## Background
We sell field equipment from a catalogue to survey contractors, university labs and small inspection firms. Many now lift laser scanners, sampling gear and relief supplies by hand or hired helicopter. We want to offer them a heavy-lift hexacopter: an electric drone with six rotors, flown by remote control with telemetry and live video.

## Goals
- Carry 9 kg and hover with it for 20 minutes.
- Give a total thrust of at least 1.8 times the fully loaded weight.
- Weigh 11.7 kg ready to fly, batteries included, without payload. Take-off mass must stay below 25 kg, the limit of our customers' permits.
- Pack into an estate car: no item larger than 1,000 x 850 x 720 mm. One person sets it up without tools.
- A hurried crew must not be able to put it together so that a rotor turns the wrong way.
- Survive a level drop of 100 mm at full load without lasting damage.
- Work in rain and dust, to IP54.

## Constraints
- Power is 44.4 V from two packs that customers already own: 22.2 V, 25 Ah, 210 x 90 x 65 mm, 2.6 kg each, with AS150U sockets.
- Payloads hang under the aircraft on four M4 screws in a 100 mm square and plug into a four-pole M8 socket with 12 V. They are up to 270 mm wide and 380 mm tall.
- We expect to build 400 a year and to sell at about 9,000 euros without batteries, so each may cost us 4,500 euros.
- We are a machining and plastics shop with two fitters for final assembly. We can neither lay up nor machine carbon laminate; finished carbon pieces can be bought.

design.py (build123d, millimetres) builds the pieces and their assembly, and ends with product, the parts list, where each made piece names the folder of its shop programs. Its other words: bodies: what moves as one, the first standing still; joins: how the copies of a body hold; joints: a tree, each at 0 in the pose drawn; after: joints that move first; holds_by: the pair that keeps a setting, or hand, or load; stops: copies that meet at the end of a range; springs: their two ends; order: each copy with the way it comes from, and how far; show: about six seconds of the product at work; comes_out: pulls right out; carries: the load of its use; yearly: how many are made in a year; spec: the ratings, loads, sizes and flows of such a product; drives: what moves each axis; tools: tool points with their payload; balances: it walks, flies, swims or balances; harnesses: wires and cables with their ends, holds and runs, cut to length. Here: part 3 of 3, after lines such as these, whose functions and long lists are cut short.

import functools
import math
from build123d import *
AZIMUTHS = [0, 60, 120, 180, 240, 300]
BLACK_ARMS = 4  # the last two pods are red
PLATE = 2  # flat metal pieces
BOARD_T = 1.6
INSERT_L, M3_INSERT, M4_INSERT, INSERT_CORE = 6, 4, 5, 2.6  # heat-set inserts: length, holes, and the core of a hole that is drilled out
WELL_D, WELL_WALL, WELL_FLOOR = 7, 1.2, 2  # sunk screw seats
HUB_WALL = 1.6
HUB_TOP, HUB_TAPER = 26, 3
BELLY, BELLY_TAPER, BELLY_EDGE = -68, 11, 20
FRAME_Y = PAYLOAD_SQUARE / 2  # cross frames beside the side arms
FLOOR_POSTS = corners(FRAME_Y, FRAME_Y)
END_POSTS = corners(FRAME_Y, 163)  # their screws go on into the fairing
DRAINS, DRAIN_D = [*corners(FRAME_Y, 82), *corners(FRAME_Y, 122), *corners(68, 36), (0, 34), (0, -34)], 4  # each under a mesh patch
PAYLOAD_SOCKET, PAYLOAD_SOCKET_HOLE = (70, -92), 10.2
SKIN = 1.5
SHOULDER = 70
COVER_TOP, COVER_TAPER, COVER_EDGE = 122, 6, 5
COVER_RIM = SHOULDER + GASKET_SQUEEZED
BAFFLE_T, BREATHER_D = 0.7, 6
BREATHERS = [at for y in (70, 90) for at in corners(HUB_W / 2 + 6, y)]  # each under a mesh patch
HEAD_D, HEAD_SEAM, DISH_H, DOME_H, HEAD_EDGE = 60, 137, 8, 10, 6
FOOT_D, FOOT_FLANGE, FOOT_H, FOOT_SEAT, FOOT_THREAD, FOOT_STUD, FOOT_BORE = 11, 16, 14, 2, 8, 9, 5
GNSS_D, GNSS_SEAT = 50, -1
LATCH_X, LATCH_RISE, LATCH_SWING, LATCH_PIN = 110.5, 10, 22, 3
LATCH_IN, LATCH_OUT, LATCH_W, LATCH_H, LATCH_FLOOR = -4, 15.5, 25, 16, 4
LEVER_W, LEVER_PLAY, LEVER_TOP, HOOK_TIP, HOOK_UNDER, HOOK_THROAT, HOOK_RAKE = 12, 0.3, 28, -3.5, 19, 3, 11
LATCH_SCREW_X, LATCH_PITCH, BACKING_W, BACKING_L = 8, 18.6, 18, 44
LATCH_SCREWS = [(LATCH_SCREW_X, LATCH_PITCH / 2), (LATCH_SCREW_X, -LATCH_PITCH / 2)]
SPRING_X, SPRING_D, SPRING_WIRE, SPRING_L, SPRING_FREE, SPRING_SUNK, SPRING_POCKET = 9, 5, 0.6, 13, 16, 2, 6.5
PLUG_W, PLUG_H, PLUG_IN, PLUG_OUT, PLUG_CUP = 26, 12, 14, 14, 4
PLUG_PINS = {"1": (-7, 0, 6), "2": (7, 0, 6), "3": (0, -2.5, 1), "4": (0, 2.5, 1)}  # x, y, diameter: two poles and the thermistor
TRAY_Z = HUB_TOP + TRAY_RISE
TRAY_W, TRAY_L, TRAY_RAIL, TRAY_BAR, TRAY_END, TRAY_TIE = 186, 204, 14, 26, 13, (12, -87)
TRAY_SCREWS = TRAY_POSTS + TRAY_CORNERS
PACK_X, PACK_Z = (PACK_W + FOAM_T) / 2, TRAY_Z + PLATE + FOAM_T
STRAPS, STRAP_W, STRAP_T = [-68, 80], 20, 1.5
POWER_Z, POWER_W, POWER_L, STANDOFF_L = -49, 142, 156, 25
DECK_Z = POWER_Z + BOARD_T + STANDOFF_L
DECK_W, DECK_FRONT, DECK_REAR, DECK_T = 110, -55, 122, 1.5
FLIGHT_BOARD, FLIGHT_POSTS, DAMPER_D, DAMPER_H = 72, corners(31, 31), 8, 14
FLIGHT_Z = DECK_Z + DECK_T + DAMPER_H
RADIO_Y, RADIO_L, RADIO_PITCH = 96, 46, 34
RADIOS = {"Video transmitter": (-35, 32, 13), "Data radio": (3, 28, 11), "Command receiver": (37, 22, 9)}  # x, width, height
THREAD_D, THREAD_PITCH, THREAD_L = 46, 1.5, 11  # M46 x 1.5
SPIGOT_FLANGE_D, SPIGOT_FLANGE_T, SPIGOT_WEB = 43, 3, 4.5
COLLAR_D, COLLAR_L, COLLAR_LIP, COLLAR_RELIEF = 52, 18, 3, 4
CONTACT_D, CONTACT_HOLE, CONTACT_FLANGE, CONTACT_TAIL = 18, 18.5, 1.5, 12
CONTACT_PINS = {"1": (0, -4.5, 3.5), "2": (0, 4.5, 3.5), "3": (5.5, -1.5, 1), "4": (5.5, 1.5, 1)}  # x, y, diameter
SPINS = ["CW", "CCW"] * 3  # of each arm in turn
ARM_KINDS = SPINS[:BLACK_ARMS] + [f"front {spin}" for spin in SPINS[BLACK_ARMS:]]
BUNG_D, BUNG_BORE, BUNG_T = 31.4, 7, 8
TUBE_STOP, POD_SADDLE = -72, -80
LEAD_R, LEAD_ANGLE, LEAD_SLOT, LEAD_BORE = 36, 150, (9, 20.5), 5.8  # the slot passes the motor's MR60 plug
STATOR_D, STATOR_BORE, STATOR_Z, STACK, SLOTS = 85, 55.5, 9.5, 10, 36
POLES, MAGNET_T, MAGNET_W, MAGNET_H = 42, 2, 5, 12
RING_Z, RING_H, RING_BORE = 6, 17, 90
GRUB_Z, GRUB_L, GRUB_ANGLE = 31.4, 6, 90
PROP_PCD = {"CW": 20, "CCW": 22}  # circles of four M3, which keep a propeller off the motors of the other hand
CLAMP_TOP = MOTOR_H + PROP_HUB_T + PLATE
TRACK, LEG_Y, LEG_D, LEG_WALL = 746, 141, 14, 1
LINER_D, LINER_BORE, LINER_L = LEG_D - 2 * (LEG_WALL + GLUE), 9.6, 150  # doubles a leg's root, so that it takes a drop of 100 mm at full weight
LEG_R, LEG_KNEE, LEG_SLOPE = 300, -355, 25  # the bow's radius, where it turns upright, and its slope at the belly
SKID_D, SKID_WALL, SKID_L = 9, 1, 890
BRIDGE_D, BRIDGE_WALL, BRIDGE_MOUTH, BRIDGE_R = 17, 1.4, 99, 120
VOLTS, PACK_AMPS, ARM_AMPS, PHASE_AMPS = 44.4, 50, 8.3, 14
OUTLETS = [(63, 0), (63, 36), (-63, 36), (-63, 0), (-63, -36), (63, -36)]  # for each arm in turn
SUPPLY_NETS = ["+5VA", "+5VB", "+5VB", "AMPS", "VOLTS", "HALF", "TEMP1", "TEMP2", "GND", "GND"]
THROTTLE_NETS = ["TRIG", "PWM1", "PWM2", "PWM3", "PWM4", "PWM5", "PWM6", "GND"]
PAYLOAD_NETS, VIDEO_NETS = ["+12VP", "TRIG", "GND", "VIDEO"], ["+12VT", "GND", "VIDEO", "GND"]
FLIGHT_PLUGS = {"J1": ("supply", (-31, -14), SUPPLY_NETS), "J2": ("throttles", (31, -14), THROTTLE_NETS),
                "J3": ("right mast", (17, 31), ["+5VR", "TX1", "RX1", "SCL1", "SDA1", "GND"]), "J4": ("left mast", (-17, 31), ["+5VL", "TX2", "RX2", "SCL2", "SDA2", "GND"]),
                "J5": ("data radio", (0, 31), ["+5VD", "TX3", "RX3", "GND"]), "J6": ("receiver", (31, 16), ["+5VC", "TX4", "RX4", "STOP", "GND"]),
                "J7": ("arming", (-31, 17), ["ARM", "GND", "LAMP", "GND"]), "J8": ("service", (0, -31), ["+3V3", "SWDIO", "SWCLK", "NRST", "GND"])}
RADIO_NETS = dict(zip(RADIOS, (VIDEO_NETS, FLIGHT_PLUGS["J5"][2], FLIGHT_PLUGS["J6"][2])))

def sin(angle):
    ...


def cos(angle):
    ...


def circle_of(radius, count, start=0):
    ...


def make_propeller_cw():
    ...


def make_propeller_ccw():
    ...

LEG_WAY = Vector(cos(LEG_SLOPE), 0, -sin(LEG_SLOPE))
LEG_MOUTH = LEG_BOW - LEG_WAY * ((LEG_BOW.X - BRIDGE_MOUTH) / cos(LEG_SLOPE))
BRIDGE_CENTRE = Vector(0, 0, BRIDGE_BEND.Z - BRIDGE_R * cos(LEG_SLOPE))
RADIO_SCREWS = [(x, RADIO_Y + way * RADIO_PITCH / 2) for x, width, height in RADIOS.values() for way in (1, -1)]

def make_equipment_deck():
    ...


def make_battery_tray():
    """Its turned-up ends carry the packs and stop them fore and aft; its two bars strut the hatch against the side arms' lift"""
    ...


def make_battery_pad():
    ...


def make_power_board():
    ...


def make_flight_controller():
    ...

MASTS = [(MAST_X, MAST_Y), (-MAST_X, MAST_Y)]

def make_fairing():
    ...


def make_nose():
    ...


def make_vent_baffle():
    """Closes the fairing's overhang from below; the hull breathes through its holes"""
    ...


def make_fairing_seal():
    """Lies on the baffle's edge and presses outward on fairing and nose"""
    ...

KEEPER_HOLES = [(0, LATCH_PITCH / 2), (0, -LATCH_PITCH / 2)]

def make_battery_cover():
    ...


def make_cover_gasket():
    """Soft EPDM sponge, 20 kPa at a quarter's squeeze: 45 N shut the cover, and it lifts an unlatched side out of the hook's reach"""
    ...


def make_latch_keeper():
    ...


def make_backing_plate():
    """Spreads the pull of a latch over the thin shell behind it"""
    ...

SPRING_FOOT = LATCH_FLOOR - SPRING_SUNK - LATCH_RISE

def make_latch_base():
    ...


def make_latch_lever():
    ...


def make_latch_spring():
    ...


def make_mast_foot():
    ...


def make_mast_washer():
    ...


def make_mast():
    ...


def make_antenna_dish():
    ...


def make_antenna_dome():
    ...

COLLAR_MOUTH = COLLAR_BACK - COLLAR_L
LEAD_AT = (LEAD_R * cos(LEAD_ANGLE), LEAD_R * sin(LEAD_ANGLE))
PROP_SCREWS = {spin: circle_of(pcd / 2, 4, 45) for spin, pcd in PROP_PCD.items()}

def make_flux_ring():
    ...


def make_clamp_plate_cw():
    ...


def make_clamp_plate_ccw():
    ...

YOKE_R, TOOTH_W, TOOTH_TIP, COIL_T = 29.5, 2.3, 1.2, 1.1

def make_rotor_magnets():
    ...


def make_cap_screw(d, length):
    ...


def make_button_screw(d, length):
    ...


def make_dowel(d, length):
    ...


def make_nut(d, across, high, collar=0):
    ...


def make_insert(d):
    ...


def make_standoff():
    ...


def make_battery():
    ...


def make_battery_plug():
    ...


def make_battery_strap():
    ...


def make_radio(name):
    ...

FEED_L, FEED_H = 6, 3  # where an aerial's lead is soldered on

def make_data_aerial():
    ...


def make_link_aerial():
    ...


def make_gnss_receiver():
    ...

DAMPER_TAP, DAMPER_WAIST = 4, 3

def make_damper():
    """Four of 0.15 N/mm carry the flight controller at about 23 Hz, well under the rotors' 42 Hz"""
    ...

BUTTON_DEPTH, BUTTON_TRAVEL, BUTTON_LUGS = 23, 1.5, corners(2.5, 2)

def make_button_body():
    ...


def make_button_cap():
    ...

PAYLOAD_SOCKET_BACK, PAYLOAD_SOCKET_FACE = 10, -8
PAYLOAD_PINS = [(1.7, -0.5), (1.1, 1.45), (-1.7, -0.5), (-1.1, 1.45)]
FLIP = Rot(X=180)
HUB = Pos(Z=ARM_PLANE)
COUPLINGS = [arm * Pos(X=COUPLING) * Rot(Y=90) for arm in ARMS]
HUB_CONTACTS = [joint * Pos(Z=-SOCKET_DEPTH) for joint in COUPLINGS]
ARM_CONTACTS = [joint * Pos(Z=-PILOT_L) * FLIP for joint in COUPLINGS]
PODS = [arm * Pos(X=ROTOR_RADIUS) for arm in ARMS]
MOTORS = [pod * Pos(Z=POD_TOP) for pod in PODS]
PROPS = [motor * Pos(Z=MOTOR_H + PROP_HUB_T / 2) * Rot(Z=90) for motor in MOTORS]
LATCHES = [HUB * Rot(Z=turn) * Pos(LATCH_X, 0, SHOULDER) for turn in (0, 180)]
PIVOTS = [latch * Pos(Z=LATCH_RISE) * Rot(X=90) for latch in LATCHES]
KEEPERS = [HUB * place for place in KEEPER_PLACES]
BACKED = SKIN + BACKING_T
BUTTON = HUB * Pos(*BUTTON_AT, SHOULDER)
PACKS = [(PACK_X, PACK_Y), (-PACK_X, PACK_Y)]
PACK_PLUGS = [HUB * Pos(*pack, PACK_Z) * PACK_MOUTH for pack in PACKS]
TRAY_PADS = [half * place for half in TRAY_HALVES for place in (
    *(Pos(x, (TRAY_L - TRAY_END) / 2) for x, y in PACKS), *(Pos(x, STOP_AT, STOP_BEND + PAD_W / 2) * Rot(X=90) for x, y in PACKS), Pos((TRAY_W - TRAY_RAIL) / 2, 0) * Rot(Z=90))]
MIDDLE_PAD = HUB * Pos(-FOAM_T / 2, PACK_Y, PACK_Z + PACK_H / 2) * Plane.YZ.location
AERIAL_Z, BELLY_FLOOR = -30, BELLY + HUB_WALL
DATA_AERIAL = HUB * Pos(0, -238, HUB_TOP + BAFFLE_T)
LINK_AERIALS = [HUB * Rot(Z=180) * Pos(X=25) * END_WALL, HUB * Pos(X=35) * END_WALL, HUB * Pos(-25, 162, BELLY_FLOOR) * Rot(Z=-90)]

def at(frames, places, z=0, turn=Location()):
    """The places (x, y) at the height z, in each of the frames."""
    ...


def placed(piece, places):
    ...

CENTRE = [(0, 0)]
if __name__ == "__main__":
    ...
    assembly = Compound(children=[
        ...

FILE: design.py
        *placed(make_flux_ring(), at(MOTORS, CENTRE, RING_Z)),  # Flux ring
        *placed(make_rotor_magnets(), at(MOTORS, CENTRE, STATOR_Z + (STACK - MAGNET_H) / 2)),  # Rotor magnets
        *placed(make_propeller_cw(), PROPS[0::2]),  # Propeller CW
        *placed(make_propeller_ccw(), PROPS[1::2]),  # Propeller CCW
        *placed(make_clamp_plate_cw(), at(MOTORS[0::2], CENTRE, CLAMP_TOP - PLATE)),  # Clamp plate CW
        *placed(make_clamp_plate_ccw(), at(MOTORS[1::2], CENTRE, CLAMP_TOP - PLATE)),  # Clamp plate CCW
        *placed(make_button_screw(3, 16), [place for motor, spin in zip(MOTORS, SPINS) for place in at([motor], PROP_SCREWS[spin], CLAMP_TOP)]),  # Propeller screw
        HUB * Pos(Z=POWER_Z) * make_power_board(),  # Power board-1
        *placed(make_standoff(), at([HUB], FLOOR_POSTS, POWER_Z + BOARD_T)),  # Standoff
        HUB * Pos(Z=DECK_Z) * make_equipment_deck(),  # Equipment deck-1
        *placed(make_button_screw(3, 8), at([HUB], FLOOR_POSTS, DECK_Z + DECK_T)),  # Deck screw
        *placed(make_damper(), at([HUB], FLIGHT_POSTS, DECK_Z + DECK_T)),  # Damper
        *placed(make_button_screw(3, 6), at([HUB], RADIO_SCREWS, DECK_Z, FLIP)),  # Equipment screw
        HUB * Pos(Z=FLIGHT_Z) * make_flight_controller(),  # Flight controller-1
        *placed(make_button_screw(3, 5), at([HUB], FLIGHT_POSTS, DECK_Z, FLIP) + at([HUB], FLIGHT_POSTS, FLIGHT_Z + BOARD_T)),  # Damper screw
        HUB * Pos(RADIOS["Video transmitter"][0], RADIO_Y, DECK_Z + DECK_T) * make_radio("Video transmitter"),  # Video transmitter-1
        HUB * Pos(RADIOS["Data radio"][0], RADIO_Y, DECK_Z + DECK_T) * make_radio("Data radio"),  # Data radio-1
        HUB * Pos(RADIOS["Command receiver"][0], RADIO_Y, DECK_Z + DECK_T) * make_radio("Command receiver"),  # Command receiver-1
        HUB * Pos(Z=HUB_TOP) * make_vent_baffle(),  # Vent baffle-1
        HUB * Pos(Z=HUB_TOP + BAFFLE_T) * make_fairing_seal(),  # Fairing seal-1
        DATA_AERIAL * make_data_aerial(),  # Data aerial-1
        *placed(make_link_aerial(), LINK_AERIALS),  # Link aerial
        HUB * make_fairing(),  # Fairing-1
        HUB * make_nose(),  # Nose-1
        *placed(make_insert(3), at([HUB], END_POSTS, HUB_TOP + BAFFLE_T, FLIP)),  # Fairing insert
        *placed(make_cap_screw(3, 35), at([HUB], END_POSTS, -WELL_FLOOR, FLIP)),  # Fairing screw
        BUTTON * make_button_body(),  # Arming switch-1
        BUTTON * make_button_cap(),  # Arming button-1
        BUTTON * Pos(Z=-SKIN) * FLIP * make_nut(12, 14, 3),  # Arming switch nut-1
        *placed(make_mast_foot(), at([HUB], MASTS, SHOULDER)),  # Mast foot
        *placed(make_mast_washer(), at([HUB], MASTS, SHOULDER - BACKED)),  # Mast washer
        *placed(make_nut(FOOT_THREAD, 13, 4), at([HUB], MASTS, SHOULDER - BACKED, FLIP)),  # Mast nut
        *placed(make_mast(), at([HUB], MASTS, SHOULDER + FOOT_SEAT)),  # Mast
        *placed(make_antenna_dish(), at([HUB], MASTS, HEAD_SEAM)),  # Antenna dish
        *placed(make_gnss_receiver(), at([HUB], MASTS, HEAD_SEAM + GNSS_SEAT)),  # GNSS receiver
        *placed(make_antenna_dome(), at([HUB], MASTS, HEAD_SEAM)),  # Antenna dome
        *placed(make_latch_base(), LATCHES),  # Latch base
        *placed(make_button_screw(3, 8), at(LATCHES, LATCH_SCREWS, -BACKED, FLIP)),  # Latch screw
        *placed(make_latch_lever(), at(PIVOTS, CENTRE, -LEVER_W / 2)),  # Latch lever
        *placed(make_dowel(LATCH_PIN, LATCH_W - 1), at(PIVOTS, CENTRE, (1 - LATCH_W) / 2)),  # Latch pin
        *placed(make_latch_spring(), at(LATCHES, [(SPRING_X, 0)], LATCH_RISE + SPRING_FOOT)),  # Latch spring
        HUB * Pos(Z=TRAY_Z) * make_battery_tray(),  # Battery tray-1
        *placed(make_button_screw(3, 8), at([HUB], TRAY_SCREWS, TRAY_Z + PLATE)),  # Tray screw
        *placed(make_battery_pad(), [*TRAY_PADS, MIDDLE_PAD]),  # Battery pad
        *placed(make_battery(), at([HUB], PACKS, PACK_Z)),  # Battery
        *placed(make_battery_plug(), PACK_PLUGS),  # Battery plug
        *placed(make_battery_strap(), at([HUB], [(0, y) for y in STRAPS], TRAY_Z)),  # Battery strap
        HUB * Pos(Z=SHOULDER) * make_cover_gasket(),  # Cover gasket-1
        HUB * make_battery_cover(),  # Battery cover-1
        *placed(make_latch_keeper(), KEEPERS),  # Latch keeper
        *placed(make_backing_plate(), at(LATCHES, [(LATCH_SCREW_X, 0)], -BACKED) + at(KEEPERS, CENTRE, -BACKED)),  # Backing plate
        *placed(make_button_screw(3, 8), at(KEEPERS, KEEPER_HOLES, -BACKED, FLIP)),  # Keeper screw
    ])


# ---------------------------------------------------------------- pieces
def made(folder, material, finish, **more):
    return {"folder": folder, "material": material, "finish": finish, **more}


def unit(name, material, finish, grams, **more):
    return {"bought": name, "material": material, "finish": finish, "grams": grams, **more}


def threads(d, pitch, places, start, end, male=False):
    return [{"male": male, "d": d, "pitch": pitch, "from": [x, y, start], "to": [x, y, end]} for x, y in places]


AL6061, AL7075, NYLON = "aluminium 6061-T6", "aluminium 7075-T6", "PA6-GF30"
CHARCOAL, RED, MOULDED, ANODISED = "#2e3031 paint", "#c81e0f paint", "#343637 plastic", "black anodised"
STATOR = "keyed wound stator 85 x 10 of a frameless brushless outrunner motor, 36 slots, 115 KV, 44.4 V, 30 A"
PUSH_BUTTON = "panel push button 12 mm, latching, flush, with lit ring, 2 A, IP65 with panel seal"
# Screws and mast nuts go in with a thread locker that is safe on plastics; the legs' bolts are cross pins with lock nuts.
SCREWS = {"ISO4762 M2x5": ["Hub contact screw", "Arm contact screw"], "ISO4762 M3x8": ["Tie screw"], "ISO4762 M3x25": ["Leg bolt", "Pod screw"], "ISO4762 M3x35": ["Fairing screw"],
          "ISO7380 M3x5": ["Damper screw"], "ISO7380 M3x6": ["Equipment screw", "Controller screw"], "ISO7380 M3x8": ["Deck screw", "Latch screw", "Keeper screw", "Tray screw"],
          "ISO7380 M3x16": ["Propeller screw"], "ISO7380 M4x8": ["Payload screw"], "ISO7380 M4x10": ["Motor screw"],
          "ISO4026 M3x6": ["Grub screw"], "ISO10511 M3": ["Leg nut"], "ISO4035 M8x1": ["Mast nut"], "ISO2338 3x24": ["Latch pin"], "ISO2338 2x6": ["Tube pin"]}
PIECES = {
    "Belly shell": made("belly_shell", NYLON, CHARCOAL),
    "Hub shell": made("hub_shell", NYLON, CHARCOAL),
    "Payload plate": made("payload_plate", AL6061, ANODISED),
    "Cross tube": made("cross_tube", AL7075, ANODISED),
    "Leg": made("leg", AL7075, ANODISED),
    "Leg liner": made("leg_liner", AL7075, ANODISED),
    "Skid tee": made("skid_tee", NYLON, MOULDED),
    "Skid cap": made("skid_cap", "rubber EPDM", "black rubber"),
    "Arm socket": made("arm_socket", AL6061, ANODISED, threads=threads(THREAD_D, THREAD_PITCH, CENTRE, 0, -THREAD_L, True)),
    "Arm spigot CW": made("arm_spigot_cw", AL6061, ANODISED),
    "Arm spigot CCW": made("arm_spigot_ccw", AL6061, ANODISED),
    "Arm spigot front CW": made("arm_spigot_front_cw", AL6061, ANODISED),
    "Arm spigot front CCW": made("arm_spigot_front_ccw", AL6061, ANODISED),
    "Collar": made("collar", AL6061, "black hard anodised", threads=threads(THREAD_D, THREAD_PITCH, CENTRE, COLLAR_MOUTH, SPIGOT_FLANGE_T - COLLAR_RELIEF)),
    "Arm tube": made("arm_tube", AL7075, ANODISED),
    "Tube bung": made("tube_bung", "foam", "black foam"),
    "Pod top": made("pod_top", NYLON, CHARCOAL),
    "Red pod top": made("pod_top", NYLON, RED),
    "Pod bottom": made("pod_bottom", NYLON, CHARCOAL),
    "Red pod bottom": made("pod_bottom", NYLON, RED),
    "Heat sink": made("heat_sink", "aluminium A380", CHARCOAL),
    "Pod gasket": made("pod_gasket", "silicone", "black rubber"),
    "Lead grommet": made("lead_grommet", "rubber EPDM", "black rubber"),
    "Thermal pad": made("thermal_pad", "silicone", "grey rubber"),
    "Speed controller": made("speed_controller", "FR4", "green"),
    "Motor seat": made("motor_seat", AL6061, "aluminium"),
    "Motor base": made("motor_base", AL7075, ANODISED),
    "Motor shaft": made("motor_shaft", "stainless steel 303", "stainless steel"),
    "Motor bell CW": made("motor_bell_cw", AL7075, ANODISED),
    "Motor bell CCW": made("motor_bell_ccw", AL7075, ANODISED),
    "Flux ring": made("flux_ring", "mild steel S235", CHARCOAL),
    "Clamp plate CW": made("clamp_plate_cw", AL6061, ANODISED),
    "Clamp plate CCW": made("clamp_plate_ccw", AL6061, ANODISED),
    "Power board": made("power_board", "FR4", "green"),
    "Equipment deck": made("equipment_deck", AL6061, ANODISED),
    "Flight controller": made("flight_controller", "FR4", "green"),
    "Vent baffle": made("vent_baffle", "PC", "black plastic"),
    "Fairing seal": made("fairing_seal", "foam", "black foam"),
    "Fairing": made("fairing", "ASA", CHARCOAL),
    "Nose": made("nose", "ASA", CHARCOAL),
    "Mast foot": made("mast_foot", AL6061, ANODISED),
    "Mast washer": made("mast_washer", AL6061, ANODISED),
    "Mast": made("mast", AL6061, ANODISED),
    "Antenna dish": made("antenna_dish", "ASA", MOULDED),
    "Antenna dome": made("antenna_dome", "ASA", MOULDED),
    "Latch base": made("latch_base", AL6061, ANODISED),
    "Backing plate": made("backing_plate", AL6061, ANODISED),
    "Latch lever": made("latch_lever", AL6061, ANODISED),
    "Latch spring": made("latch_spring", "stainless steel 304", "stainless steel"),
    "Battery tray": made("battery_tray", "aluminium 5052-H32", ANODISED),
    "Battery pad": made("battery_pad", "foam", "black foam"),
    "Cover gasket": made("cover_gasket", "foam", "black foam"),
    "Battery cover": made("battery_cover", "ASA", CHARCOAL),
    "Latch keeper": made("latch_keeper", AL6061, ANODISED),
    **{name: {"bought": size, "material": "stainless steel 304", "finish": "stainless steel"} for size, names in SCREWS.items() for name in names},
    **{name: {"bought": "INSERT M3x6"} for name in ("Floor insert", "Tie insert", "Deck insert", "Fairing insert", "Pod insert")},
    "Socket screw": {"bought": "ISO7380 M3x8", "material": "stainless steel 304", "finish": "blackened steel"},
    "Payload insert": {"bought": "INSERT M4x6"},
    "Coupling seal": {"bought": "ORING 32x1.5", "material": "rubber NBR"},
    "Collar ring": {"bought": "ORING 35x1.5", "material": "rubber NBR"},
    "Bearing outer ring": {"bought": "BEARING 6901"},  # the two rings are one sealed bearing
    "Bearing inner ring": {"bought": "BEARING 6901"},
    "Shim": unit("shim ring 12 x 18 x 1, stainless, DIN 988", "stainless steel 304", "stainless steel", 1.1),
    "Thin shim": unit("shim ring 12 x 18 x 0.2, steel, DIN 988", "steel", "steel", 0.2),
    "Wave washer": unit("wave spring washer 12.2 x 18 x 0.2, three waves, 25 N at 0.8 high", "spring steel", "steel", 0.2, flexible=True),
    "Motor spacer": unit("aluminium round spacer M4 x 1.5, plain, outside 8", "aluminium", "plain aluminium", 0.15),  # the motor's screws clamp metal, not nylon
    **{f"Propeller {spin}": unit(f"carbon propeller 28 x 10.5 inch, {spin}, balanced, 10 mm bore, four M3 on {pcd} mm, to 5000 rpm", "carbon fibre", MOULDED, 85) for spin, pcd in PROP_PCD.items()},
    "Skid": unit("pultruded carbon tube 9 x 7 x 890", "carbon fibre", MOULDED, 35),
    "Circlip": unit("shaft circlip DIN 471 12 x 1, groove 11.5 x 1.1, stainless", "stainless spring steel", "stainless steel", 0.5, flexible=True),
    "Stator core": unit(STATOR, "silicon steel", "#3f8a4a paint", 117),
    "Stator winding": unit(STATOR, "copper", "copper", 55),
    "Rotor magnets": unit("rotor magnet set of a frameless brushless outrunner motor, 42 arcs 12 x 5 x 2, N45SH, in a spacing comb", "neodymium", "nickel", 38),
    "Arm dowel": unit("hardened dowel pin 4 m6 x 30, steel, ISO 8734", "hardened steel", "steel", 3),
    "Hub contact": unit("blind-mate connector socket, 2 x 40 A and 2 signal contacts, 100 V", "nylon and gilded brass", "yellow plastic", 7),

    "Arm contact": unit("blind-mate connector plug, 2 x 40 A and 2 signal pins, floating, 100 V", "nylon and gilded brass", "yellow plastic", 7),
    "Payload socket": unit("circular connector M8 A, 4 contacts, rear panel mount, solder cups, 30 V, 3 A", "nickel brass", "nickel", 6,
                           threads=threads(10, 0.75, CENTRE, 0, PAYLOAD_SOCKET_FACE, True) + threads(8, 1, CENTRE, PAYLOAD_SOCKET_FACE, PAYLOAD_SOCKET_FACE + 6)),
    "Payload socket nut": unit("panel nut M10 x 0.75", "nickel brass", "nickel", 1, threads=threads(10, 0.75, CENTRE, 0, 2.5)),
    "Mesh patch": unit("self-adhesive vent patch 10 mm, polyester mesh 40 um, IP54", "polyester", "black fabric", 0.03),
    "Standoff": unit("male-female hexagon standoff M3 x 25 + 6, aluminium", "aluminium", "red anodised", 1.7,
                     threads=threads(3, 0.5, CENTRE, 0, -INSERT_L, True) + threads(3, 0.5, CENTRE, STANDOFF_L, STANDOFF_L - 8)),
    "Damper": unit("waisted silicone gel mount 8 x 14 M3, two tapped steel ends, 0.15 N/mm", "silicone", "blue rubber", 1.2,
                   threads=threads(3, 0.5, CENTRE, 0, DAMPER_TAP) + threads(3, 0.5, CENTRE, DAMPER_H, DAMPER_H - DAMPER_TAP)),
    **{name: unit(kind, "aluminium", "grey anodised", grams, threads=threads(3, 0.5, [(0, RADIO_PITCH / 2), (0, -RADIO_PITCH / 2)], 0, 5)) for name, kind, grams in (
        ("Video transmitter", "1080p video transmitter module 5.8 GHz 12 V 5 W", 36), ("Data radio", "telemetry radio module 900 MHz 5 V 2.5 W", 24), ("Command receiver", "diversity radio control receiver 2.4 GHz 5 V 0.5 W, with switch output", 12))},
    "Data aerial": unit("self-adhesive V dipole aerial 900 MHz, arms 80 x 10, with coax lead", "FR4", "black plastic", 3),
    "Link aerial": unit("self-adhesive dual-band dipole aerial 2.4 and 5.8 GHz, 35 x 9, with coax lead", "FR4", "black plastic", 1),
    "GNSS receiver": unit("GNSS receiver module with patch aerial and compass, 50 mm, 5 V 0.4 W, with lead", "FR4 and ceramic", "green", 18),
    "Arming switch": unit(PUSH_BUTTON, "stainless steel 304", "stainless steel", 5, threads=threads(12, 0.75, CENTRE, 0, -12, True)),
    "Arming button": unit(PUSH_BUTTON, "stainless steel 304", "stainless steel", 0.8),
    "Arming switch nut": unit("panel nut M12 x 0.75", "nickel brass", "nickel", 1.1, threads=threads(12, 0.75, CENTRE, 0, 3)),
    "Battery": unit("lithium polymer battery pack 6S 22.2 V 25 Ah, with protection board, thermistor and AS150U socket", "lithium polymer", "#3a5f9a plastic", 2600),
    "Battery plug": unit("keyed anti-spark plug AS150U, 2 x 70 A and signal pins, 500 V", "nylon and gilded brass", "black plastic", 16),
    "Battery strap": unit("hook-and-loop battery strap 20 x 600 with buckle", "nylon webbing", "black fabric", 12, flexible=True),
}

# ---------------------------------------------------------------- bodies, joins and order of assembly
UP, DOWN, AFT, FORE = [0, 0, 1], [0, 0, -1], [0, 1, 0], [0, -1, 0]
SIX, BOTH = range(1, 7), (1, 2)
SIDES = {1: 1, 2: -1}  # the sign of x for the first and second copy of a pair


def copies(piece, count, batch=1):
    """The names of the batch-th set of count copies."""
    return [f"{piece}-{count * (batch - 1) + k + 1}" for k in range(count)]


def pod(half, k):
    return f"Pod {half}-{k}" if k <= BLACK_ARMS else f"Red pod {half}-{k - BLACK_ARMS}"


def handed(piece, k):
    return f"{piece} {SPINS[k - 1]}-{(k + 1) // 2}"


def spigot_of(k):
    return f"Arm spigot {ARM_KINDS[k - 1]}-{(k + 1) // 2 if k <= BLACK_ARMS else 1}"


def outward(k, turn=0):
    return [cos(AZIMUTHS[k - 1] + turn), sin(AZIMUTHS[k - 1] + turn), 0]


def spot(frame, x=0, y=0, z=0):
    return [round(value, 2) for value in (frame * Pos(x, y, z)).position]


def put(names, way=None, travel=25):
    return {"put": [names] if isinstance(names, str) else names, **({"from": way, "travel": travel} if way else {})}


def group(name, *steps):
    return {"group": name, "steps": list(steps)}


def rotor_body(k):
    return [handed("Motor bell", k), *(f"{piece}-{k}" for piece in ("Motor shaft", "Grub screw", "Flux ring", "Rotor magnets", "Shim", "Thin shim", "Wave washer", "Circlip")),
            *copies("Bearing inner ring", 2, k), handed("Propeller", k), handed("Clamp plate", k), *copies("Propeller screw", 4, k)]


def arm_body(k):
    single = ("Tube pin", "Coupling seal", "Collar ring", "Arm contact", "Arm tube", "Tube bung", "Lead grommet", "Heat sink", "Pod gasket", "Thermal pad", "Speed controller",
              "Motor seat", "Motor base", "Stator core", "Stator winding")
    counts = dict.fromkeys(single, 1) | {"Arm contact screw": 2, "Bearing outer ring": 2, "Pod insert": 3, "Pod screw": 3, "Controller screw": 3, "Motor spacer": 4, "Motor screw": 4}
    return [*(name for piece, count in counts.items() for name in copies(piece, count, k)), spigot_of(k), pod("top", k), pod("bottom", k)]


def arm_joins(k):
    top, bottom, spigot, bell = pod("top", k), pod("bottom", k), spigot_of(k), handed("Motor bell", k)
    pairs = [("Arm dowel", "Arm socket", "press"), ("Stator core", "Motor base", "glue"), ("Rotor magnets", "Flux ring", "glue"), ("Circlip", "Motor shaft", "snap"), ("Tube bung", "Arm tube", "glue"),
             ("Thermal pad", "Heat sink", "glue"), ("Pod gasket", "Heat sink", "glue")]
    return [*([f"{a}-{k}", f"{b}-{k}", how] for a, b, how in pairs),
            [f"Arm socket-{k}", "Belly shell-1", "glue"], [f"Arm socket-{k}", "Hub shell-1", "glue"], [f"Arm tube-{k}", spigot, "glue"], [f"Tube pin-{k}", spigot, "press"],
            [f"Motor shaft-{k}", bell, "press"], [f"Flux ring-{k}", bell, "glue"],
            [f"Arm tube-{k}", top, "glue"], [f"Arm tube-{k}", bottom, "glue"], [top, bottom, "glue"], [f"Motor seat-{k}", top, "glue"], [f"Lead grommet-{k}", top, "glue"],
            *([insert, top, "press"] for insert in copies("Pod insert", 3, k)),
            *([spacer, top, "glue"] for spacer in copies("Motor spacer", 4, k)),
            *([ring, f"Motor base-{k}", "press"] for ring in copies("Bearing outer ring", 2, k)),
            *([ring, f"Motor shaft-{k}", "glue"] for ring in copies("Bearing inner ring", 2, k))]


def side_joins(k):
    pairs = [("Mast", "Mast foot", "glue"), ("Antenna dish", "Mast", "glue"), ("GNSS receiver", "Antenna dish", "glue"), ("Antenna dome", "Antenna dish", "glue"), ("Latch pin", "Latch base", "press")]
    return [*([f"{a}-{k}", f"{b}-{k}", how] for a, b, how in pairs),
            [f"Cross tube-{k}", "Belly shell-1", "glue"], [f"Cross tube-{k}", "Hub shell-1", "glue"], [f"Battery plug-{k}", f"Battery-{k}", "press"],
            *([f"Battery strap-{k}", other, "tie"] for other in ("Battery tray-1", "Battery-1", "Battery-2")),
            *([tee, other, "glue"] for tee, leg in zip(copies("Skid tee", 2, k), copies("Leg", 2, k)) for other in (leg, f"Skid-{k}")),
            *([liner, leg, "glue"] for liner, leg in zip(copies("Leg liner", 2, k), copies("Leg", 2, k))),
            *([cap, f"Skid-{k}", "press"] for cap in copies("Skid cap", 2, k))]


*TRAY_PAD_NAMES, MIDDLE_PAD_NAME = copies("Battery pad", len(TRAY_PADS) + 1)
PATCHES = copies("Mesh patch", len(DRAINS + BREATHERS))
DRAIN_PATCHES, BREATHER_PATCHES = PATCHES[:len(DRAINS)], PATCHES[len(DRAINS):]
# Pads, gaskets, patches and aerials are self-adhesive; grommets and baffle are bedded in sealant. The rest is toughened epoxy, on nylon that is abraded, flamed and primed.
JOINS = [["Hub shell-1", "Belly shell-1", "glue"], ["Nose-1", "Fairing-1", "glue"], ["Cover gasket-1", "Fairing-1", "glue"], ["Vent baffle-1", "Hub shell-1", "glue"],
         [MIDDLE_PAD_NAME, "Battery-1", "glue"], *([pad, "Battery tray-1", "glue"] for pad in TRAY_PAD_NAMES),
         *([name, "Vent baffle-1", "glue"] for name in ("Data aerial-1", "Fairing seal-1", *BREATHER_PATCHES)),
         *([name, "Belly shell-1", "glue"] for name in copies("Link aerial", 3) + DRAIN_PATCHES),
         # All inserts are knurled and melted in, not pressed cold
         *([insert, "Fairing-1", "press"] for insert in copies("Fairing insert", 4)),
         *([insert, "Belly shell-1", "press"] for insert in copies("Payload insert", 6) + copies("Floor insert", 4)),
         *([insert, "Hub shell-1", "press"] for insert in copies("Tie insert", 4) + copies("Deck insert", 8)),
         *(join for k in SIX for join in arm_joins(k)), *(join for k in BOTH for join in side_joins(k))]


def socket_steps(k):
    out = outward(k)
    return [group(f"socket {k}", put(f"Arm socket-{k}"), put(f"Arm dowel-{k}", out, 45), put(f"Hub contact-{k}", out, 55), put(copies("Hub contact screw", 2, k), out, 45)),
            put(f"@socket {k}", UP, 40)]


def gear_steps(k):
    side = SIDES[k]
    ends = [[0, -side, 0], [0, side, 0]]
    return [group(f"gear {k}", put(f"Skid-{k}"), *(put(tee, end, SKID_L / 2) for tee, end in zip(copies("Skid tee", 2, k), ends)),
                  *(put(cap, end) for cap, end in zip(copies("Skid cap", 2, k), ends)), put(copies("Leg", 2, k), UP, 30),
                  put(copies("Leg liner", 2, k), [-side * LEG_WAY.X, 0, -LEG_WAY.Z], LINER_L + 10)),
            put(f"@gear {k}", [side * LEG_WAY.X, 0, LEG_WAY.Z], 80),
            *({"put": [name], "path": [[0, end[1] * travel, 0], [0, 0, 80]]} for piece, travel in (("Leg bolt", -30), ("Leg nut", 9)) for name, end in zip(copies(piece, 2, k), ends))]


def arm_steps(k):
    out, inward = outward(k), outward(k, 180)
    lower, upper = map(list, zip(copies("Bearing outer ring", 2, k), copies("Bearing inner ring", 2, k)))
    return [
        group(f"rotor {k}", put(handed("Motor bell", k)), put(f"Motor shaft-{k}", UP, 45), put(f"Grub screw-{k}", outward(k, GRUB_ANGLE), 45),
              put(f"Flux ring-{k}", DOWN), put(f"Rotor magnets-{k}", DOWN), put(f"Thin shim-{k}", DOWN, 35), put(f"Wave washer-{k}", DOWN, 35)),
        group(f"motor {k}", put(f"Motor base-{k}"), put(lower, DOWN), put(upper, UP), put([f"Stator core-{k}", f"Stator winding-{k}"], UP),
              put(f"@rotor {k}", UP, 40), put(f"Shim-{k}", DOWN), put(f"Circlip-{k}", DOWN)),
        group(f"drive {k}", put(pod("top", k)), put(copies("Pod insert", 3, k), DOWN), put(f"Motor seat-{k}", DOWN, 45), put(f"Lead grommet-{k}", UP),
              put(copies("Motor spacer", 4, k), UP), put(f"@motor {k}", UP), put(copies("Motor screw", 4, k), DOWN, 55)),
        group(f"boom {k}", put(spigot_of(k)), put(f"Coupling seal-{k}", inward), put(f"Arm contact-{k}", inward), put(copies("Arm contact screw", 2, k), inward),
              put(f"Collar ring-{k}", out, 30), put(f"Collar-{k}", out, 50), put(f"Arm tube-{k}", out, 60), put(f"Tube pin-{k}", UP), put(f"Tube bung-{k}", out)),
        group(f"lid {k}", put(f"Heat sink-{k}"), put([f"Thermal pad-{k}", f"Pod gasket-{k}"], UP), put(f"Speed controller-{k}", UP), put(copies("Controller screw", 3, k), UP)),
        group(f"arm {k}", put(f"@drive {k}"), put(f"@boom {k}", DOWN, 30), put(pod("bottom", k), DOWN, 30), put(f"@lid {k}", DOWN, 45), put(copies("Pod screw", 3, k), DOWN, 45)),
        put(f"@arm {k}", out, 50)]


def top_steps(k):
    """A mast and the base of a latch on the fairing."""
    return [put(f"Mast foot-{k}", UP), put(f"Mast washer-{k}", DOWN, 50), put(f"Mast nut-{k}", DOWN, 50), put(f"Mast-{k}", UP),
            put(f"Antenna dish-{k}", UP), put(f"GNSS receiver-{k}", UP), put(f"Antenna dome-{k}", UP),
            put(f"Latch base-{k}", UP), put(f"Backing plate-{k}", DOWN, 50), put(copies("Latch screw", 2, k), DOWN, 55)]


def lever_steps(k):
    return [group(f"lever {k}", put(f"Latch lever-{k}"), put(f"Latch spring-{k}", DOWN)),
            {"put": [f"@lever {k}"], "path": [[0, 0, SPRING_SUNK + 0.2], [30 * SIDES[k], 0, 0]]}, put(f"Latch pin-{k}", FORE, 30)]


ORDER = [
    put("Belly shell-1"), put(copies("Payload insert", 6), DOWN), put(copies("Floor insert", 4), UP, 60), put(DRAIN_PATCHES, DOWN),
    *({"put": [name], "path": [list(Plane(frame).z_dir * 10), [0, 0, 80]]} for name, frame in zip(copies("Link aerial", 3), LINK_AERIALS)),
    put("Payload socket-1", UP, 80), put("Payload socket nut-1", DOWN), put(copies("Cross tube", 2), UP, 60),
    *(step for k in BOTH for step in gear_steps(k)),
    *(step for k in SIX for step in socket_steps(k)),
    group("hub top", put("Hub shell-1"), put(copies("Tie insert", 4), DOWN), put(copies("Deck insert", 8), UP)),
    put("@hub top", UP, 70), put(copies("Tie screw", 4), DOWN, 80), put(copies("Socket screw", 6), UP), put(copies("Socket screw", 6, 2), DOWN),
    put("Payload plate-1", DOWN), put(copies("Payload screw", 6), DOWN),
    put("Power board-1", UP, 90), put(copies("Standoff", 4), UP, 90),
    group("avionics", put("Equipment deck-1"), put(copies("Damper", 4) + [f"{name}-1" for name in RADIOS], UP), put(copies("Equipment screw", 6) + copies("Damper screw", 4), DOWN),
          put("Flight controller-1", UP), put(copies("Damper screw", 4, 2), UP)),
    put("@avionics", UP, 60), put(copies("Deck screw", 4), UP, 60), put("Vent baffle-1", UP), put(["Data aerial-1", "Fairing seal-1", *BREATHER_PATCHES], UP),
    group("fairing", put("Fairing-1"), put(copies("Fairing insert", 4), DOWN), put("Nose-1", DOWN, 40), put("Cover gasket-1", UP),
          put(["Arming switch-1", "Arming button-1"], UP, 30), put("Arming switch nut-1", DOWN, 50),
          *(step for k in BOTH for step in top_steps(k))),
    put("@fairing", UP, 45), put(copies("Fairing screw", 4), DOWN, 110),
    *(step for k in SIX for step in arm_steps(k)),
    group("tray", put("Battery tray-1"), put(TRAY_PAD_NAMES, UP)), put("@tray", UP, 55), put(copies("Tray screw", 8), UP, 60),
    group("right pack", put("Battery-1"), put(MIDDLE_PAD_NAME, [-1, 0, 0])),
    put("@right pack", UP, 55), put("Battery-2", UP, 75), {"put": copies("Battery strap", 2), "in_place": "threaded"}, put(copies("Battery plug", 2), FORE, 18),
    group("cover", put("Battery cover-1"), *(step for k, side in SIDES.items() for step in (
        put(f"Latch keeper-{k}", [side, 0, 0]), *(put(names, [-side * cos(COVER_TAPER), 0, -sin(COVER_TAPER)]) for names in (f"Backing plate-{k + 2}", copies("Keeper screw", 2, k)))))),
    put("@cover", UP, 50), *(step for k in BOTH for step in lever_steps(k)),
    put([handed("Propeller", k) for k in SIX], UP), put([handed("Clamp plate", k) for k in SIX], UP), put(copies("Propeller screw", 24), UP),
]

# ---------------------------------------------------------------- wiring
# VBAT, 44.4 V, 50 A (135 A for seconds, 151 A from nearly empty packs): two packs in series through a 200 A fuse, whose keyed anti-spark plugs are the main switch -> power board -> six feeders, fused at 35 A
# -> arm contacts -> speed controllers. The flight controller reads the current, and each pack's voltage and thermistor.
# +12V, from the power board: payload socket, fused at 2 A, and video transmitter, fused at 1 A.
# +5VA, 0.5 A, from a converter of its own: the flight controller alone. +5VB, 0.8 A, fused at 2 A: its standby supply, and through a resettable fuse each the GNSS receivers, data radio and command receiver.
# Each motor hangs on the bridge in its own pod, which senses the rotor by its back EMF, limits each pulse to 28 A by a shunt, and has a thermistor.
# Throttles run from the flight controller over the power board and the arm contacts as two-way DShot, which brings back speed, current and temperature.
# They pass a gate that no program opens: the latching arming button and the receiver's stop line each cut all six. The button's ring and a buzzer tell the state. There are no brakes, encoders or fans.
POWER, FLIGHT = "Power board-1", "Flight controller-1"
CORE_COLOURS = {"+5V": "red", "+12V": "orange", "GND": "black", "TX": "yellow", "RX": "green", "SCL": "blue", "SDA": "violet", "VIDEO": "yellow", "TRIG": "grey", "AMPS": "blue"}


def direction(frame, x=0, y=0, z=0):
    return [round(value, 4) for value in (frame * Pos(x, y, z)).position - frame.position]


def in_hub(*points):
    return [spot(HUB, *point) for point in points]


def signal_wires(nets, size="AWG28 silicone", amps=0.1):
    """Wires from pin to like pin, between the ends a and b."""
    colour = lambda net: CORE_COLOURS.get(net, CORE_COLOURS.get(net[:-1], "white"))
    return [[net, f"a.{pin}", f"b.{pin}", f"{size} {colour(net)}", amps if net[0] in "+G" else 0.01] for pin, net in enumerate(nets, 1)]


def contact_end(name, frame):
    return {"on": name, "by": "solder", "at": spot(frame, z=-CONTACT_TAIL), "out": direction(frame, z=-1), "pins": {pin: spot(frame, x, y, -CONTACT_TAIL) for pin, (x, y, d) in CONTACT_PINS.items()}}


def arm_wires(pins, supply, throttle, reference):
    ground, plus, signal, signal_ground = (f"contact.{pin}" for pin in pins)
    return [["GND", ground, "power.1", "AWG14 silicone black", ARM_AMPS], [supply, plus, "power.2", "AWG14 silicone red", ARM_AMPS],
            [throttle, signal, "throttle.1", "AWG26 silicone white", 0.01], [reference, signal_ground, "throttle.2", "AWG26 silicone black", 0.01]]


def motor_leads(k):
    under = STATOR_Z - 2 * COIL_T
    pins = {phase: spot(MOTORS[k - 1], LEAD_AT[0] + x, LEAD_AT[1] + y, under) for phase, (x, y) in zip("UVW", circle_of(1.7, 3, LEAD_ANGLE))}
    return {"name": f"Motor leads {k}", "after": f"@motor {k}",
            "ends": {"winding": {"on": f"Stator winding-{k}", "by": "lead", "at": spot(MOTORS[k - 1], *LEAD_AT, under), "out": DOWN, "pins": pins},
                     "bridge": {"board": f"Speed controller-{k}", "ref": "J3", "out": UP, "fitted_in_place": True}},
            "holds": {"grommet": {"by": f"Lead grommet-{k}", "at": spot(MOTORS[k - 1], *LEAD_AT, -2), "along": DOWN}},
            "runs": [["winding", 9.5, "grommet", 100, *(spot(PODS[k - 1], *point) for point in ((*LEAD_AT, 30), (-18, 22, 9), (-2, 14, 14), (12, 6, 28))), "bridge"]],
            "wires": [[phase, f"winding.{phase}", f"bridge.{pin}", f"AWG16 silicone {colour}", PHASE_AMPS] for pin, (phase, colour) in enumerate(zip("UVW", ("yellow", "blue", "black")), 1)]}


def arm_harness(k):
    frame, controller = PODS[k - 1], f"Speed controller-{k}"
    return {"name": f"Arm {k}", "after": f"@boom {k}",
            "ends": {"contact": contact_end(f"Arm contact-{k}", ARM_CONTACTS[k - 1]),
                     **{name: {"board": controller, "ref": reference, "fitted_in_place": True} for name, reference in (("power", "J1"), ("throttle", "J2"))}},
            "holds": {"neck": {"by": f"Tube bung-{k}", "at": spot(frame, TUBE_STOP - BUNG_T / 2), "along": outward(k)}},
            "runs": [{"via": ["contact", 440, "neck"], "cover": "twisted"}, ["neck", 105, spot(frame, -44, -2, 5), spot(frame, -24, -6, 22), spot(frame, -9, -16, 27), "power"],
                     ["neck", 110, spot(frame, -40, 2, 4), spot(frame, 0, -8, 10), "throttle"]],
            "wires": arm_wires("2143", "VBAT", "PWM", "REF")}


def on_cross_tube(x, y, bundle):
    """Where a bundle lies on the sloping part of a cross tube."""
    seat = LEG_MOUTH - LEG_WAY * 37 + Vector(sin(LEG_SLOPE), 0, cos(LEG_SLOPE)) * (BRIDGE_D + bundle) / 2
    return spot(HUB, math.copysign(seat.X, x), math.copysign(LEG_Y, y), seat.Z)


def feeder(k):
    x, y = OUTLETS[k - 1]
    side, end = math.copysign(1, x), math.copysign(1, y)
    plugs = {name: {"board": POWER, "ref": f"J{first + k}", "after": POWER, "keyed": "by its length and a numbered sleeve"} for name, first in (("power", 10), ("throttle", 20))}
    if y:
        holds = {"fork": {"by": "tape", "on": f"Cross tube-{1 if y < 0 else 2}", "at": on_cross_tube(x, y, 7), "along": [0, -end, 0]}}
        trunk, power, throttle = 110, [120, *in_hub((side * 66, end * 60, -7))], [120 - 15 * end, *in_hub((side * 73, end * 70, -22))]
    else:
        holds = {"fork": {"at": spot(HUB, side * 115, 0, -10), "along": [-side, 0, 0]}}
        trunk, power, throttle = 150, [65, *in_hub((side * 76, 0, -7))], [75, *in_hub((side * 80, 14, -20))]
    return {"name": f"Feeder {k}", "after": f"@socket {k}", "ends": {"contact": contact_end(f"Hub contact-{k}", HUB_CONTACTS[k - 1]), **plugs}, "holds": holds,
            "runs": [{"via": ["contact", trunk, "fork"], "cover": "twisted"}, ["fork", *power, "power"], ["fork", *throttle, "throttle"]], "wires": arm_wires("1234", f"FEED{k}", f"PWM{k}", "GND")}


def battery_lead(k):
    side, (minus, plus), plug = SIDES[k], (("LINK", "PACK"), ("GND", "MID"))[k - 1], PACK_PLUGS[k - 1] * Pos(Z=PLUG_OUT + PLUG_CUP)
    return {"name": f"Battery lead {k}", "after": POWER,
            "ends": {"board": {"board": POWER, "ref": f"J{k}", "out": UP}, "sensor": {"board": POWER, "ref": f"J{6 + k}", "keyed": "by a numbered sleeve"},
                     "pack": {"on": f"Battery plug-{k}", "by": "solder", "at": spot(plug), "out": FORE, "pins": {pin: spot(plug, x, y) for pin, (x, y, d) in PLUG_PINS.items()}}},
            "holds": {"tray": {"tie": "Battery tray-1", "at": spot(HUB, side * TRAY_TIE[0], TRAY_TIE[1], TRAY_Z - 6.4), "along": FORE, "after": "Tray screw-8"}},
            "runs": [["board", 87, spot(HUB, side * 17, -65, 0), "tray", 172, *in_hub((side * 18, -115, 44), (side * 40, -111, 84), (side * PACK_X, -92, 107)), "pack"],
                     ["sensor", 90, spot(HUB, side * 6, -64, 8), "tray"]],
            "wires": [[minus, "board.1", "pack.1", "AWG8 silicone black", PACK_AMPS], [plus, "board.2", "pack.2", "AWG8 silicone red", PACK_AMPS],
                      [f"TEMP{k}", "sensor.1", "pack.3", "AWG26 silicone white", 0.01], ["GND", "sensor.2", "pack.4", "AWG26 silicone black", 0.01]]}


def radio_end(name):
    x, width, height = RADIOS[name]
    return {"on": f"{name}-1", "by": f"JST GH {len(RADIO_NETS[name])}", "at": spot(HUB, x, RADIO_Y - RADIO_L / 2, DECK_Z + DECK_T + height / 2), "out": FORE, "row": [1, 0, 0], "keyed": "by a coloured sleeve"}


def patch(name, a, b, length, points, wires):
    """A short lead between two sockets of the avionics bay."""
    return {"name": name, "after": "Deck screw-4", "ends": {"a": a, "b": b}, "runs": [{"via": ["a", length, *in_hub(*points), "b"], "cover": "twisted"}], "wires": wires}


def mast_lead(k):
    side, reference = SIDES[k], f"J{2 + k}"
    crown = BRIDGE_CENTRE + Vector(side * sin(9), 0, cos(9)) * (BRIDGE_R + BRIDGE_D / 2 + 1.6)
    return {"name": f"Mast lead {k}", "after": f"GNSS receiver-{k}",
            "ends": {"a": {"board": FLIGHT, "ref": reference, "fitted_in_place": True, "after": "Fairing screw-4", "keyed": "by a numbered sleeve"},
                     "b": {"on": f"GNSS receiver-{k}", "by": "lead", "at": spot(HUB, *MASTS[k - 1], HEAD_SEAM + GNSS_SEAT), "out": DOWN,
                           "pins": {str(pin): spot(HUB * Pos(*MASTS[k - 1]), x, y, HEAD_SEAM + GNSS_SEAT) for pin, (x, y) in enumerate(circle_of(1, 6), 1)}}},
            "holds": {"foot": {"by": "glue", "on": f"Mast foot-{k}", "at": spot(HUB, *MASTS[k - 1], SHOULDER - FOOT_STUD + 2), "along": DOWN},
                      "tube": {"tie": "Cross tube-2", "at": spot(HUB, crown.X, LEG_Y, crown.Z), "along": [-side, -1, 0], "after": "Fairing screw-4"}},
            "runs": [{"via": ["b", 74, "foot", 125, *in_hub((side * 80, 148, 38), (side * 48, 144, 12)), "tube", 125, *in_hub((side * 14, 80, 10)), "a"], "cover": "twisted"}],
            "wires": signal_wires(FLIGHT_PLUGS[reference][2])}


def aerial_lead(name, copy, frame, radio, across, end, holds, run):
    """A coax from an aerial to the front (-1) or rear (1) end of its radio's top."""
    x, width, height = RADIOS[radio]
    return {"name": name, "after": "Data aerial-1",
            "ends": {"a": {"on": copy, "by": "lead", "at": spot(frame, 0, FEED_L / 2, FEED_H - 1), "out": direction(frame, y=1)},
                     "b": {"on": f"{radio}-1", "by": "U.FL", "at": spot(HUB, x + across, RADIO_Y - 5 + end * 15, DECK_Z + DECK_T + height), "out": UP, "exit": [0, end, 0],
                           "keyed": "by its length and a coloured sleeve"}},
            "holds": holds, "runs": [["a", *run, "b"]], "cables": [{"kind": "coax", "d": 1.13, "from": "a", "to": "b"}]}


def taped(copy, x, y, z):
    return {"by": "tape", "on": copy, "at": spot(HUB, x, y, z + 0.7), "along": AFT}


def over_deck(lane):
    return {bar: taped("Equipment deck-1", lane, end * FRAME_Y, DECK_Z + DECK_T) for bar, end in (("front", -1), ("rear", 1))}


PAYLOAD_CUPS = HUB * Pos(*PAYLOAD_SOCKET, BELLY + HUB_WALL + PAYLOAD_SOCKET_BACK)
HARNESSES = [
    *(harness(k) for harness in (motor_leads, arm_harness, feeder) for k in SIX), *(harness(k) for harness in (battery_lead, mast_lead) for k in BOTH),
    aerial_lead("Data aerial lead", "Data aerial-1", DATA_AERIAL, "Data radio", -6, -1, {"rim": taped("Vent baffle-1", 0, -170, HUB_TOP + BAFFLE_T), **over_deck(2)},
                [66, "rim", 142, "front", 102, "rear", 31]),
    aerial_lead("Video aerial lead", "Link aerial-1", LINK_AERIALS[0], "Video transmitter", 12, -1, {"floor": taped("Belly shell-1", -5, -150, BELLY_FLOOR), **over_deck(-5)},
                [80, "floor", 120, "front", 102, "rear", 40]),
    aerial_lead("Command aerial lead 1", "Link aerial-2", LINK_AERIALS[1], "Command receiver", 9, 1, {}, [125, *in_hub((20, 185, -18), (40, 143, 3))]),
    aerial_lead("Command aerial lead 2", "Link aerial-3", LINK_AERIALS[2], "Command receiver", -9, 1, {}, [112]),
    patch("Avionics supply", {"board": POWER, "ref": "J3"}, {"board": FLIGHT, "ref": "J1"}, 105, [(-60, -58, -10), (-44, -33, 13)], signal_wires(SUPPLY_NETS, "AWG26 silicone", 0.5)),
    patch("Throttle loom", {"board": POWER, "ref": "J4"}, {"board": FLIGHT, "ref": "J2"}, 99, [(60, -57, -10), (44, -34, 11)], signal_wires(THROTTLE_NETS)),
    patch("Video lead", {"board": POWER, "ref": "J6"}, radio_end("Video transmitter"), 60, [(-60, 66, -17), (-46, 60, -12)], signal_wires(VIDEO_NETS, amps=0.5)),
    patch("Data lead", {"board": FLIGHT, "ref": "J5", "keyed": "by a coloured sleeve"}, radio_end("Data radio"), 58, [(1, 42, 9)], signal_wires(FLIGHT_PLUGS["J5"][2], amps=0.5)),
    patch("Command lead", {"board": FLIGHT, "ref": "J6", "keyed": "by a coloured sleeve"}, radio_end("Command receiver"), 73, [(34, 32, 10)], signal_wires(FLIGHT_PLUGS["J6"][2])),
    patch("Payload lead", {"board": POWER, "ref": "J5", "after": POWER},
          {"on": "Payload socket-1", "by": "solder", "at": spot(PAYLOAD_CUPS), "out": UP, "pins": {str(pin): spot(PAYLOAD_CUPS, *at) for pin, at in enumerate(PAYLOAD_PINS, 1)}},
          60, [(64, -82, -25)], signal_wires(PAYLOAD_NETS, "AWG24 silicone", 1.5)) | {"after": "Payload socket nut-1"},
    {"name": "Arming lead", "after": "Arming switch nut-1",
     "ends": {"a": {"board": FLIGHT, "ref": "J7", "after": "Fairing screw-4", "keyed": "by a coloured sleeve"},
              "b": {"on": "Arming switch-1", "by": "solder", "at": spot(BUTTON, z=-BUTTON_DEPTH), "out": DOWN, "pins": {str(pin): spot(BUTTON, x, y, -BUTTON_DEPTH) for pin, (x, y) in enumerate(BUTTON_LUGS, 1)}}},
     "holds": {"radio": {"by": "tape", "on": "Data radio-1", "at": spot(HUB, -9, RADIO_Y + 10, DECK_Z + DECK_T + RADIOS["Data radio"][2] + 1), "along": AFT, "after": "Fairing screw-4"}},
     "runs": [{"via": ["a", 110, spot(HUB, -28, 36, 14), "radio", 105, *in_hub((-4, 136, 14), (0, 150, 33), (0, 170, 36)), "b"], "cover": "twisted"}], "wires": signal_wires(FLIGHT_PLUGS["J7"][2])},
]

LATCH_NAMES = {1: "right latch", 2: "left latch"}
COLLAR_OFF = 28 * 360  # it leaves its thread after eight turns and slides the rest of the way
LATCHES_OPEN = dict.fromkeys(LATCH_NAMES.values(), LATCH_SWING)


def spun(turns):
    """Neighbouring rotors turn opposite ways."""
    return {f"rotor {k}": (-1) ** k * 360 * turns for k in SIX}


product = {
    "name": "Heavy-lift hexacopter",
    "yearly": 400,
    "pieces": PIECES,
    "bodies": {"airframe": ["Belly shell-1"], **{f"arm {k}": arm_body(k) for k in SIX}, **{f"collar {k}": [f"Collar-{k}"] for k in SIX},
               **{f"rotor {k}": rotor_body(k) for k in SIX}, **{name: [f"Latch lever-{k}"] for k, name in LATCH_NAMES.items()},
               "cover": ["Battery cover-1", *copies("Latch keeper", 2), *copies("Backing plate", 2, 2), *copies("Keeper screw", 4)], "button": ["Arming button-1"]},
    "joins": JOINS,
    "joints": [
        *({"name": f"arm {k}", "type": "slide", "on": "airframe", "moves": f"arm {k}", "at": list(COUPLINGS[k - 1].position), "axis": outward(k), "range": [0, 40], "comes_out": True,
           "after": {f"collar {k}": COLLAR_OFF}, "holds_by": [f"Coupling seal-{k}", f"Arm socket-{k}"]} for k in SIX),
        *({"name": f"collar {k}", "type": "screw", "on": "airframe", "moves": f"collar {k}", "at": list(COUPLINGS[k - 1].position), "axis": outward(k), "pitch": THREAD_PITCH,
           "range": [0, COLLAR_OFF], "comes_out": True, "holds_by": [f"Collar ring-{k}", f"Collar-{k}"]} for k in SIX),
        *({"name": f"rotor {k}", "type": "hinge", "on": f"arm {k}", "moves": f"rotor {k}", "at": list(MOTORS[k - 1].position), "axis": UP} for k in SIX),
        *({"name": name, "type": "hinge", "on": "airframe", "moves": name, "at": spot(PIVOTS[k - 1]), "axis": [0, SIDES[k], 0], "range": [0, LATCH_SWING]} for k, name in LATCH_NAMES.items()),
        {"name": "cover", "type": "slide", "on": "airframe", "moves": "cover", "at": spot(HUB, z=COVER_RIM), "axis": UP, "range": [0, 90], "comes_out": True, "holds_by": "hand", "after": LATCHES_OPEN},
        {"name": "button", "type": "slide", "on": "airframe", "moves": "button", "at": spot(BUTTON), "axis": DOWN, "range": [0, BUTTON_TRAVEL], "holds_by": ["Arming switch-1", "Arming button-1"]},  # by the switch's own spring
    ],
    "stops": [{"joint": name, "at": angle, "between": [f"Latch lever-{k}", f"Latch base-{k}"]} for k, name in LATCH_NAMES.items() for angle in (0, LATCH_SWING)],
    "springs": [{"copy": f"Latch spring-{k}", "from": ["airframe", spot(PIVOTS[k - 1], SPRING_X, SPRING_FOOT)], "to": [name, spot(PIVOTS[k - 1], SPRING_X, SPRING_FOOT + SPRING_L)]}
                for k, name in LATCH_NAMES.items()],
    # 0.083 N m per ampere: 14 A and 37 N of thrust in a loaded hover at 2550 rpm; 17.5 A without end; 28 A and 74 N at 3600 rpm
    "drives": [{"joint": f"rotor {k}", "by": [f"Stator core-{k}", f"Rotor magnets-{k}"], "rated": 1.44, "peak": 2.3, "speed": 21600, "brake": False} for k in SIX],
    "tools": [{"on": "Payload plate-1", "at": spot(HUB, z=BELLY - PLATE), "payload_kg": 9}],
    "carries": [{"on": ["Payload plate-1"], "newtons": 90}],
    "balances": True,
    "harnesses": HARNESSES,
    "order": ORDER,
    "show": [{"move": LATCHES_OPEN, "seconds": 0.3}, {"move": {"cover": 90}, "seconds": 0.7}, {"move": {"cover": 0}, "seconds": 0.7}, {"move": dict.fromkeys(LATCHES_OPEN, 0), "seconds": 0.3},
             {"move": {"button": BUTTON_TRAVEL}, "seconds": 0.2}, {"move": {"button": 0}, "seconds": 0.2},
             {"move": spun(1), "seconds": 1, "steady": True}, {"move": spun(10), "seconds": 3.6, "steady": True}],
    "spec": {"grams": 11700, "volts": VOLTS, "ip": 54, "size": [None, None, 687],
             "loads": [{"on": "Motor base-1", "newtons": 74, "way": UP}, {"on": "Motor base-2", "newtons": 74, "way": UP}]},
}
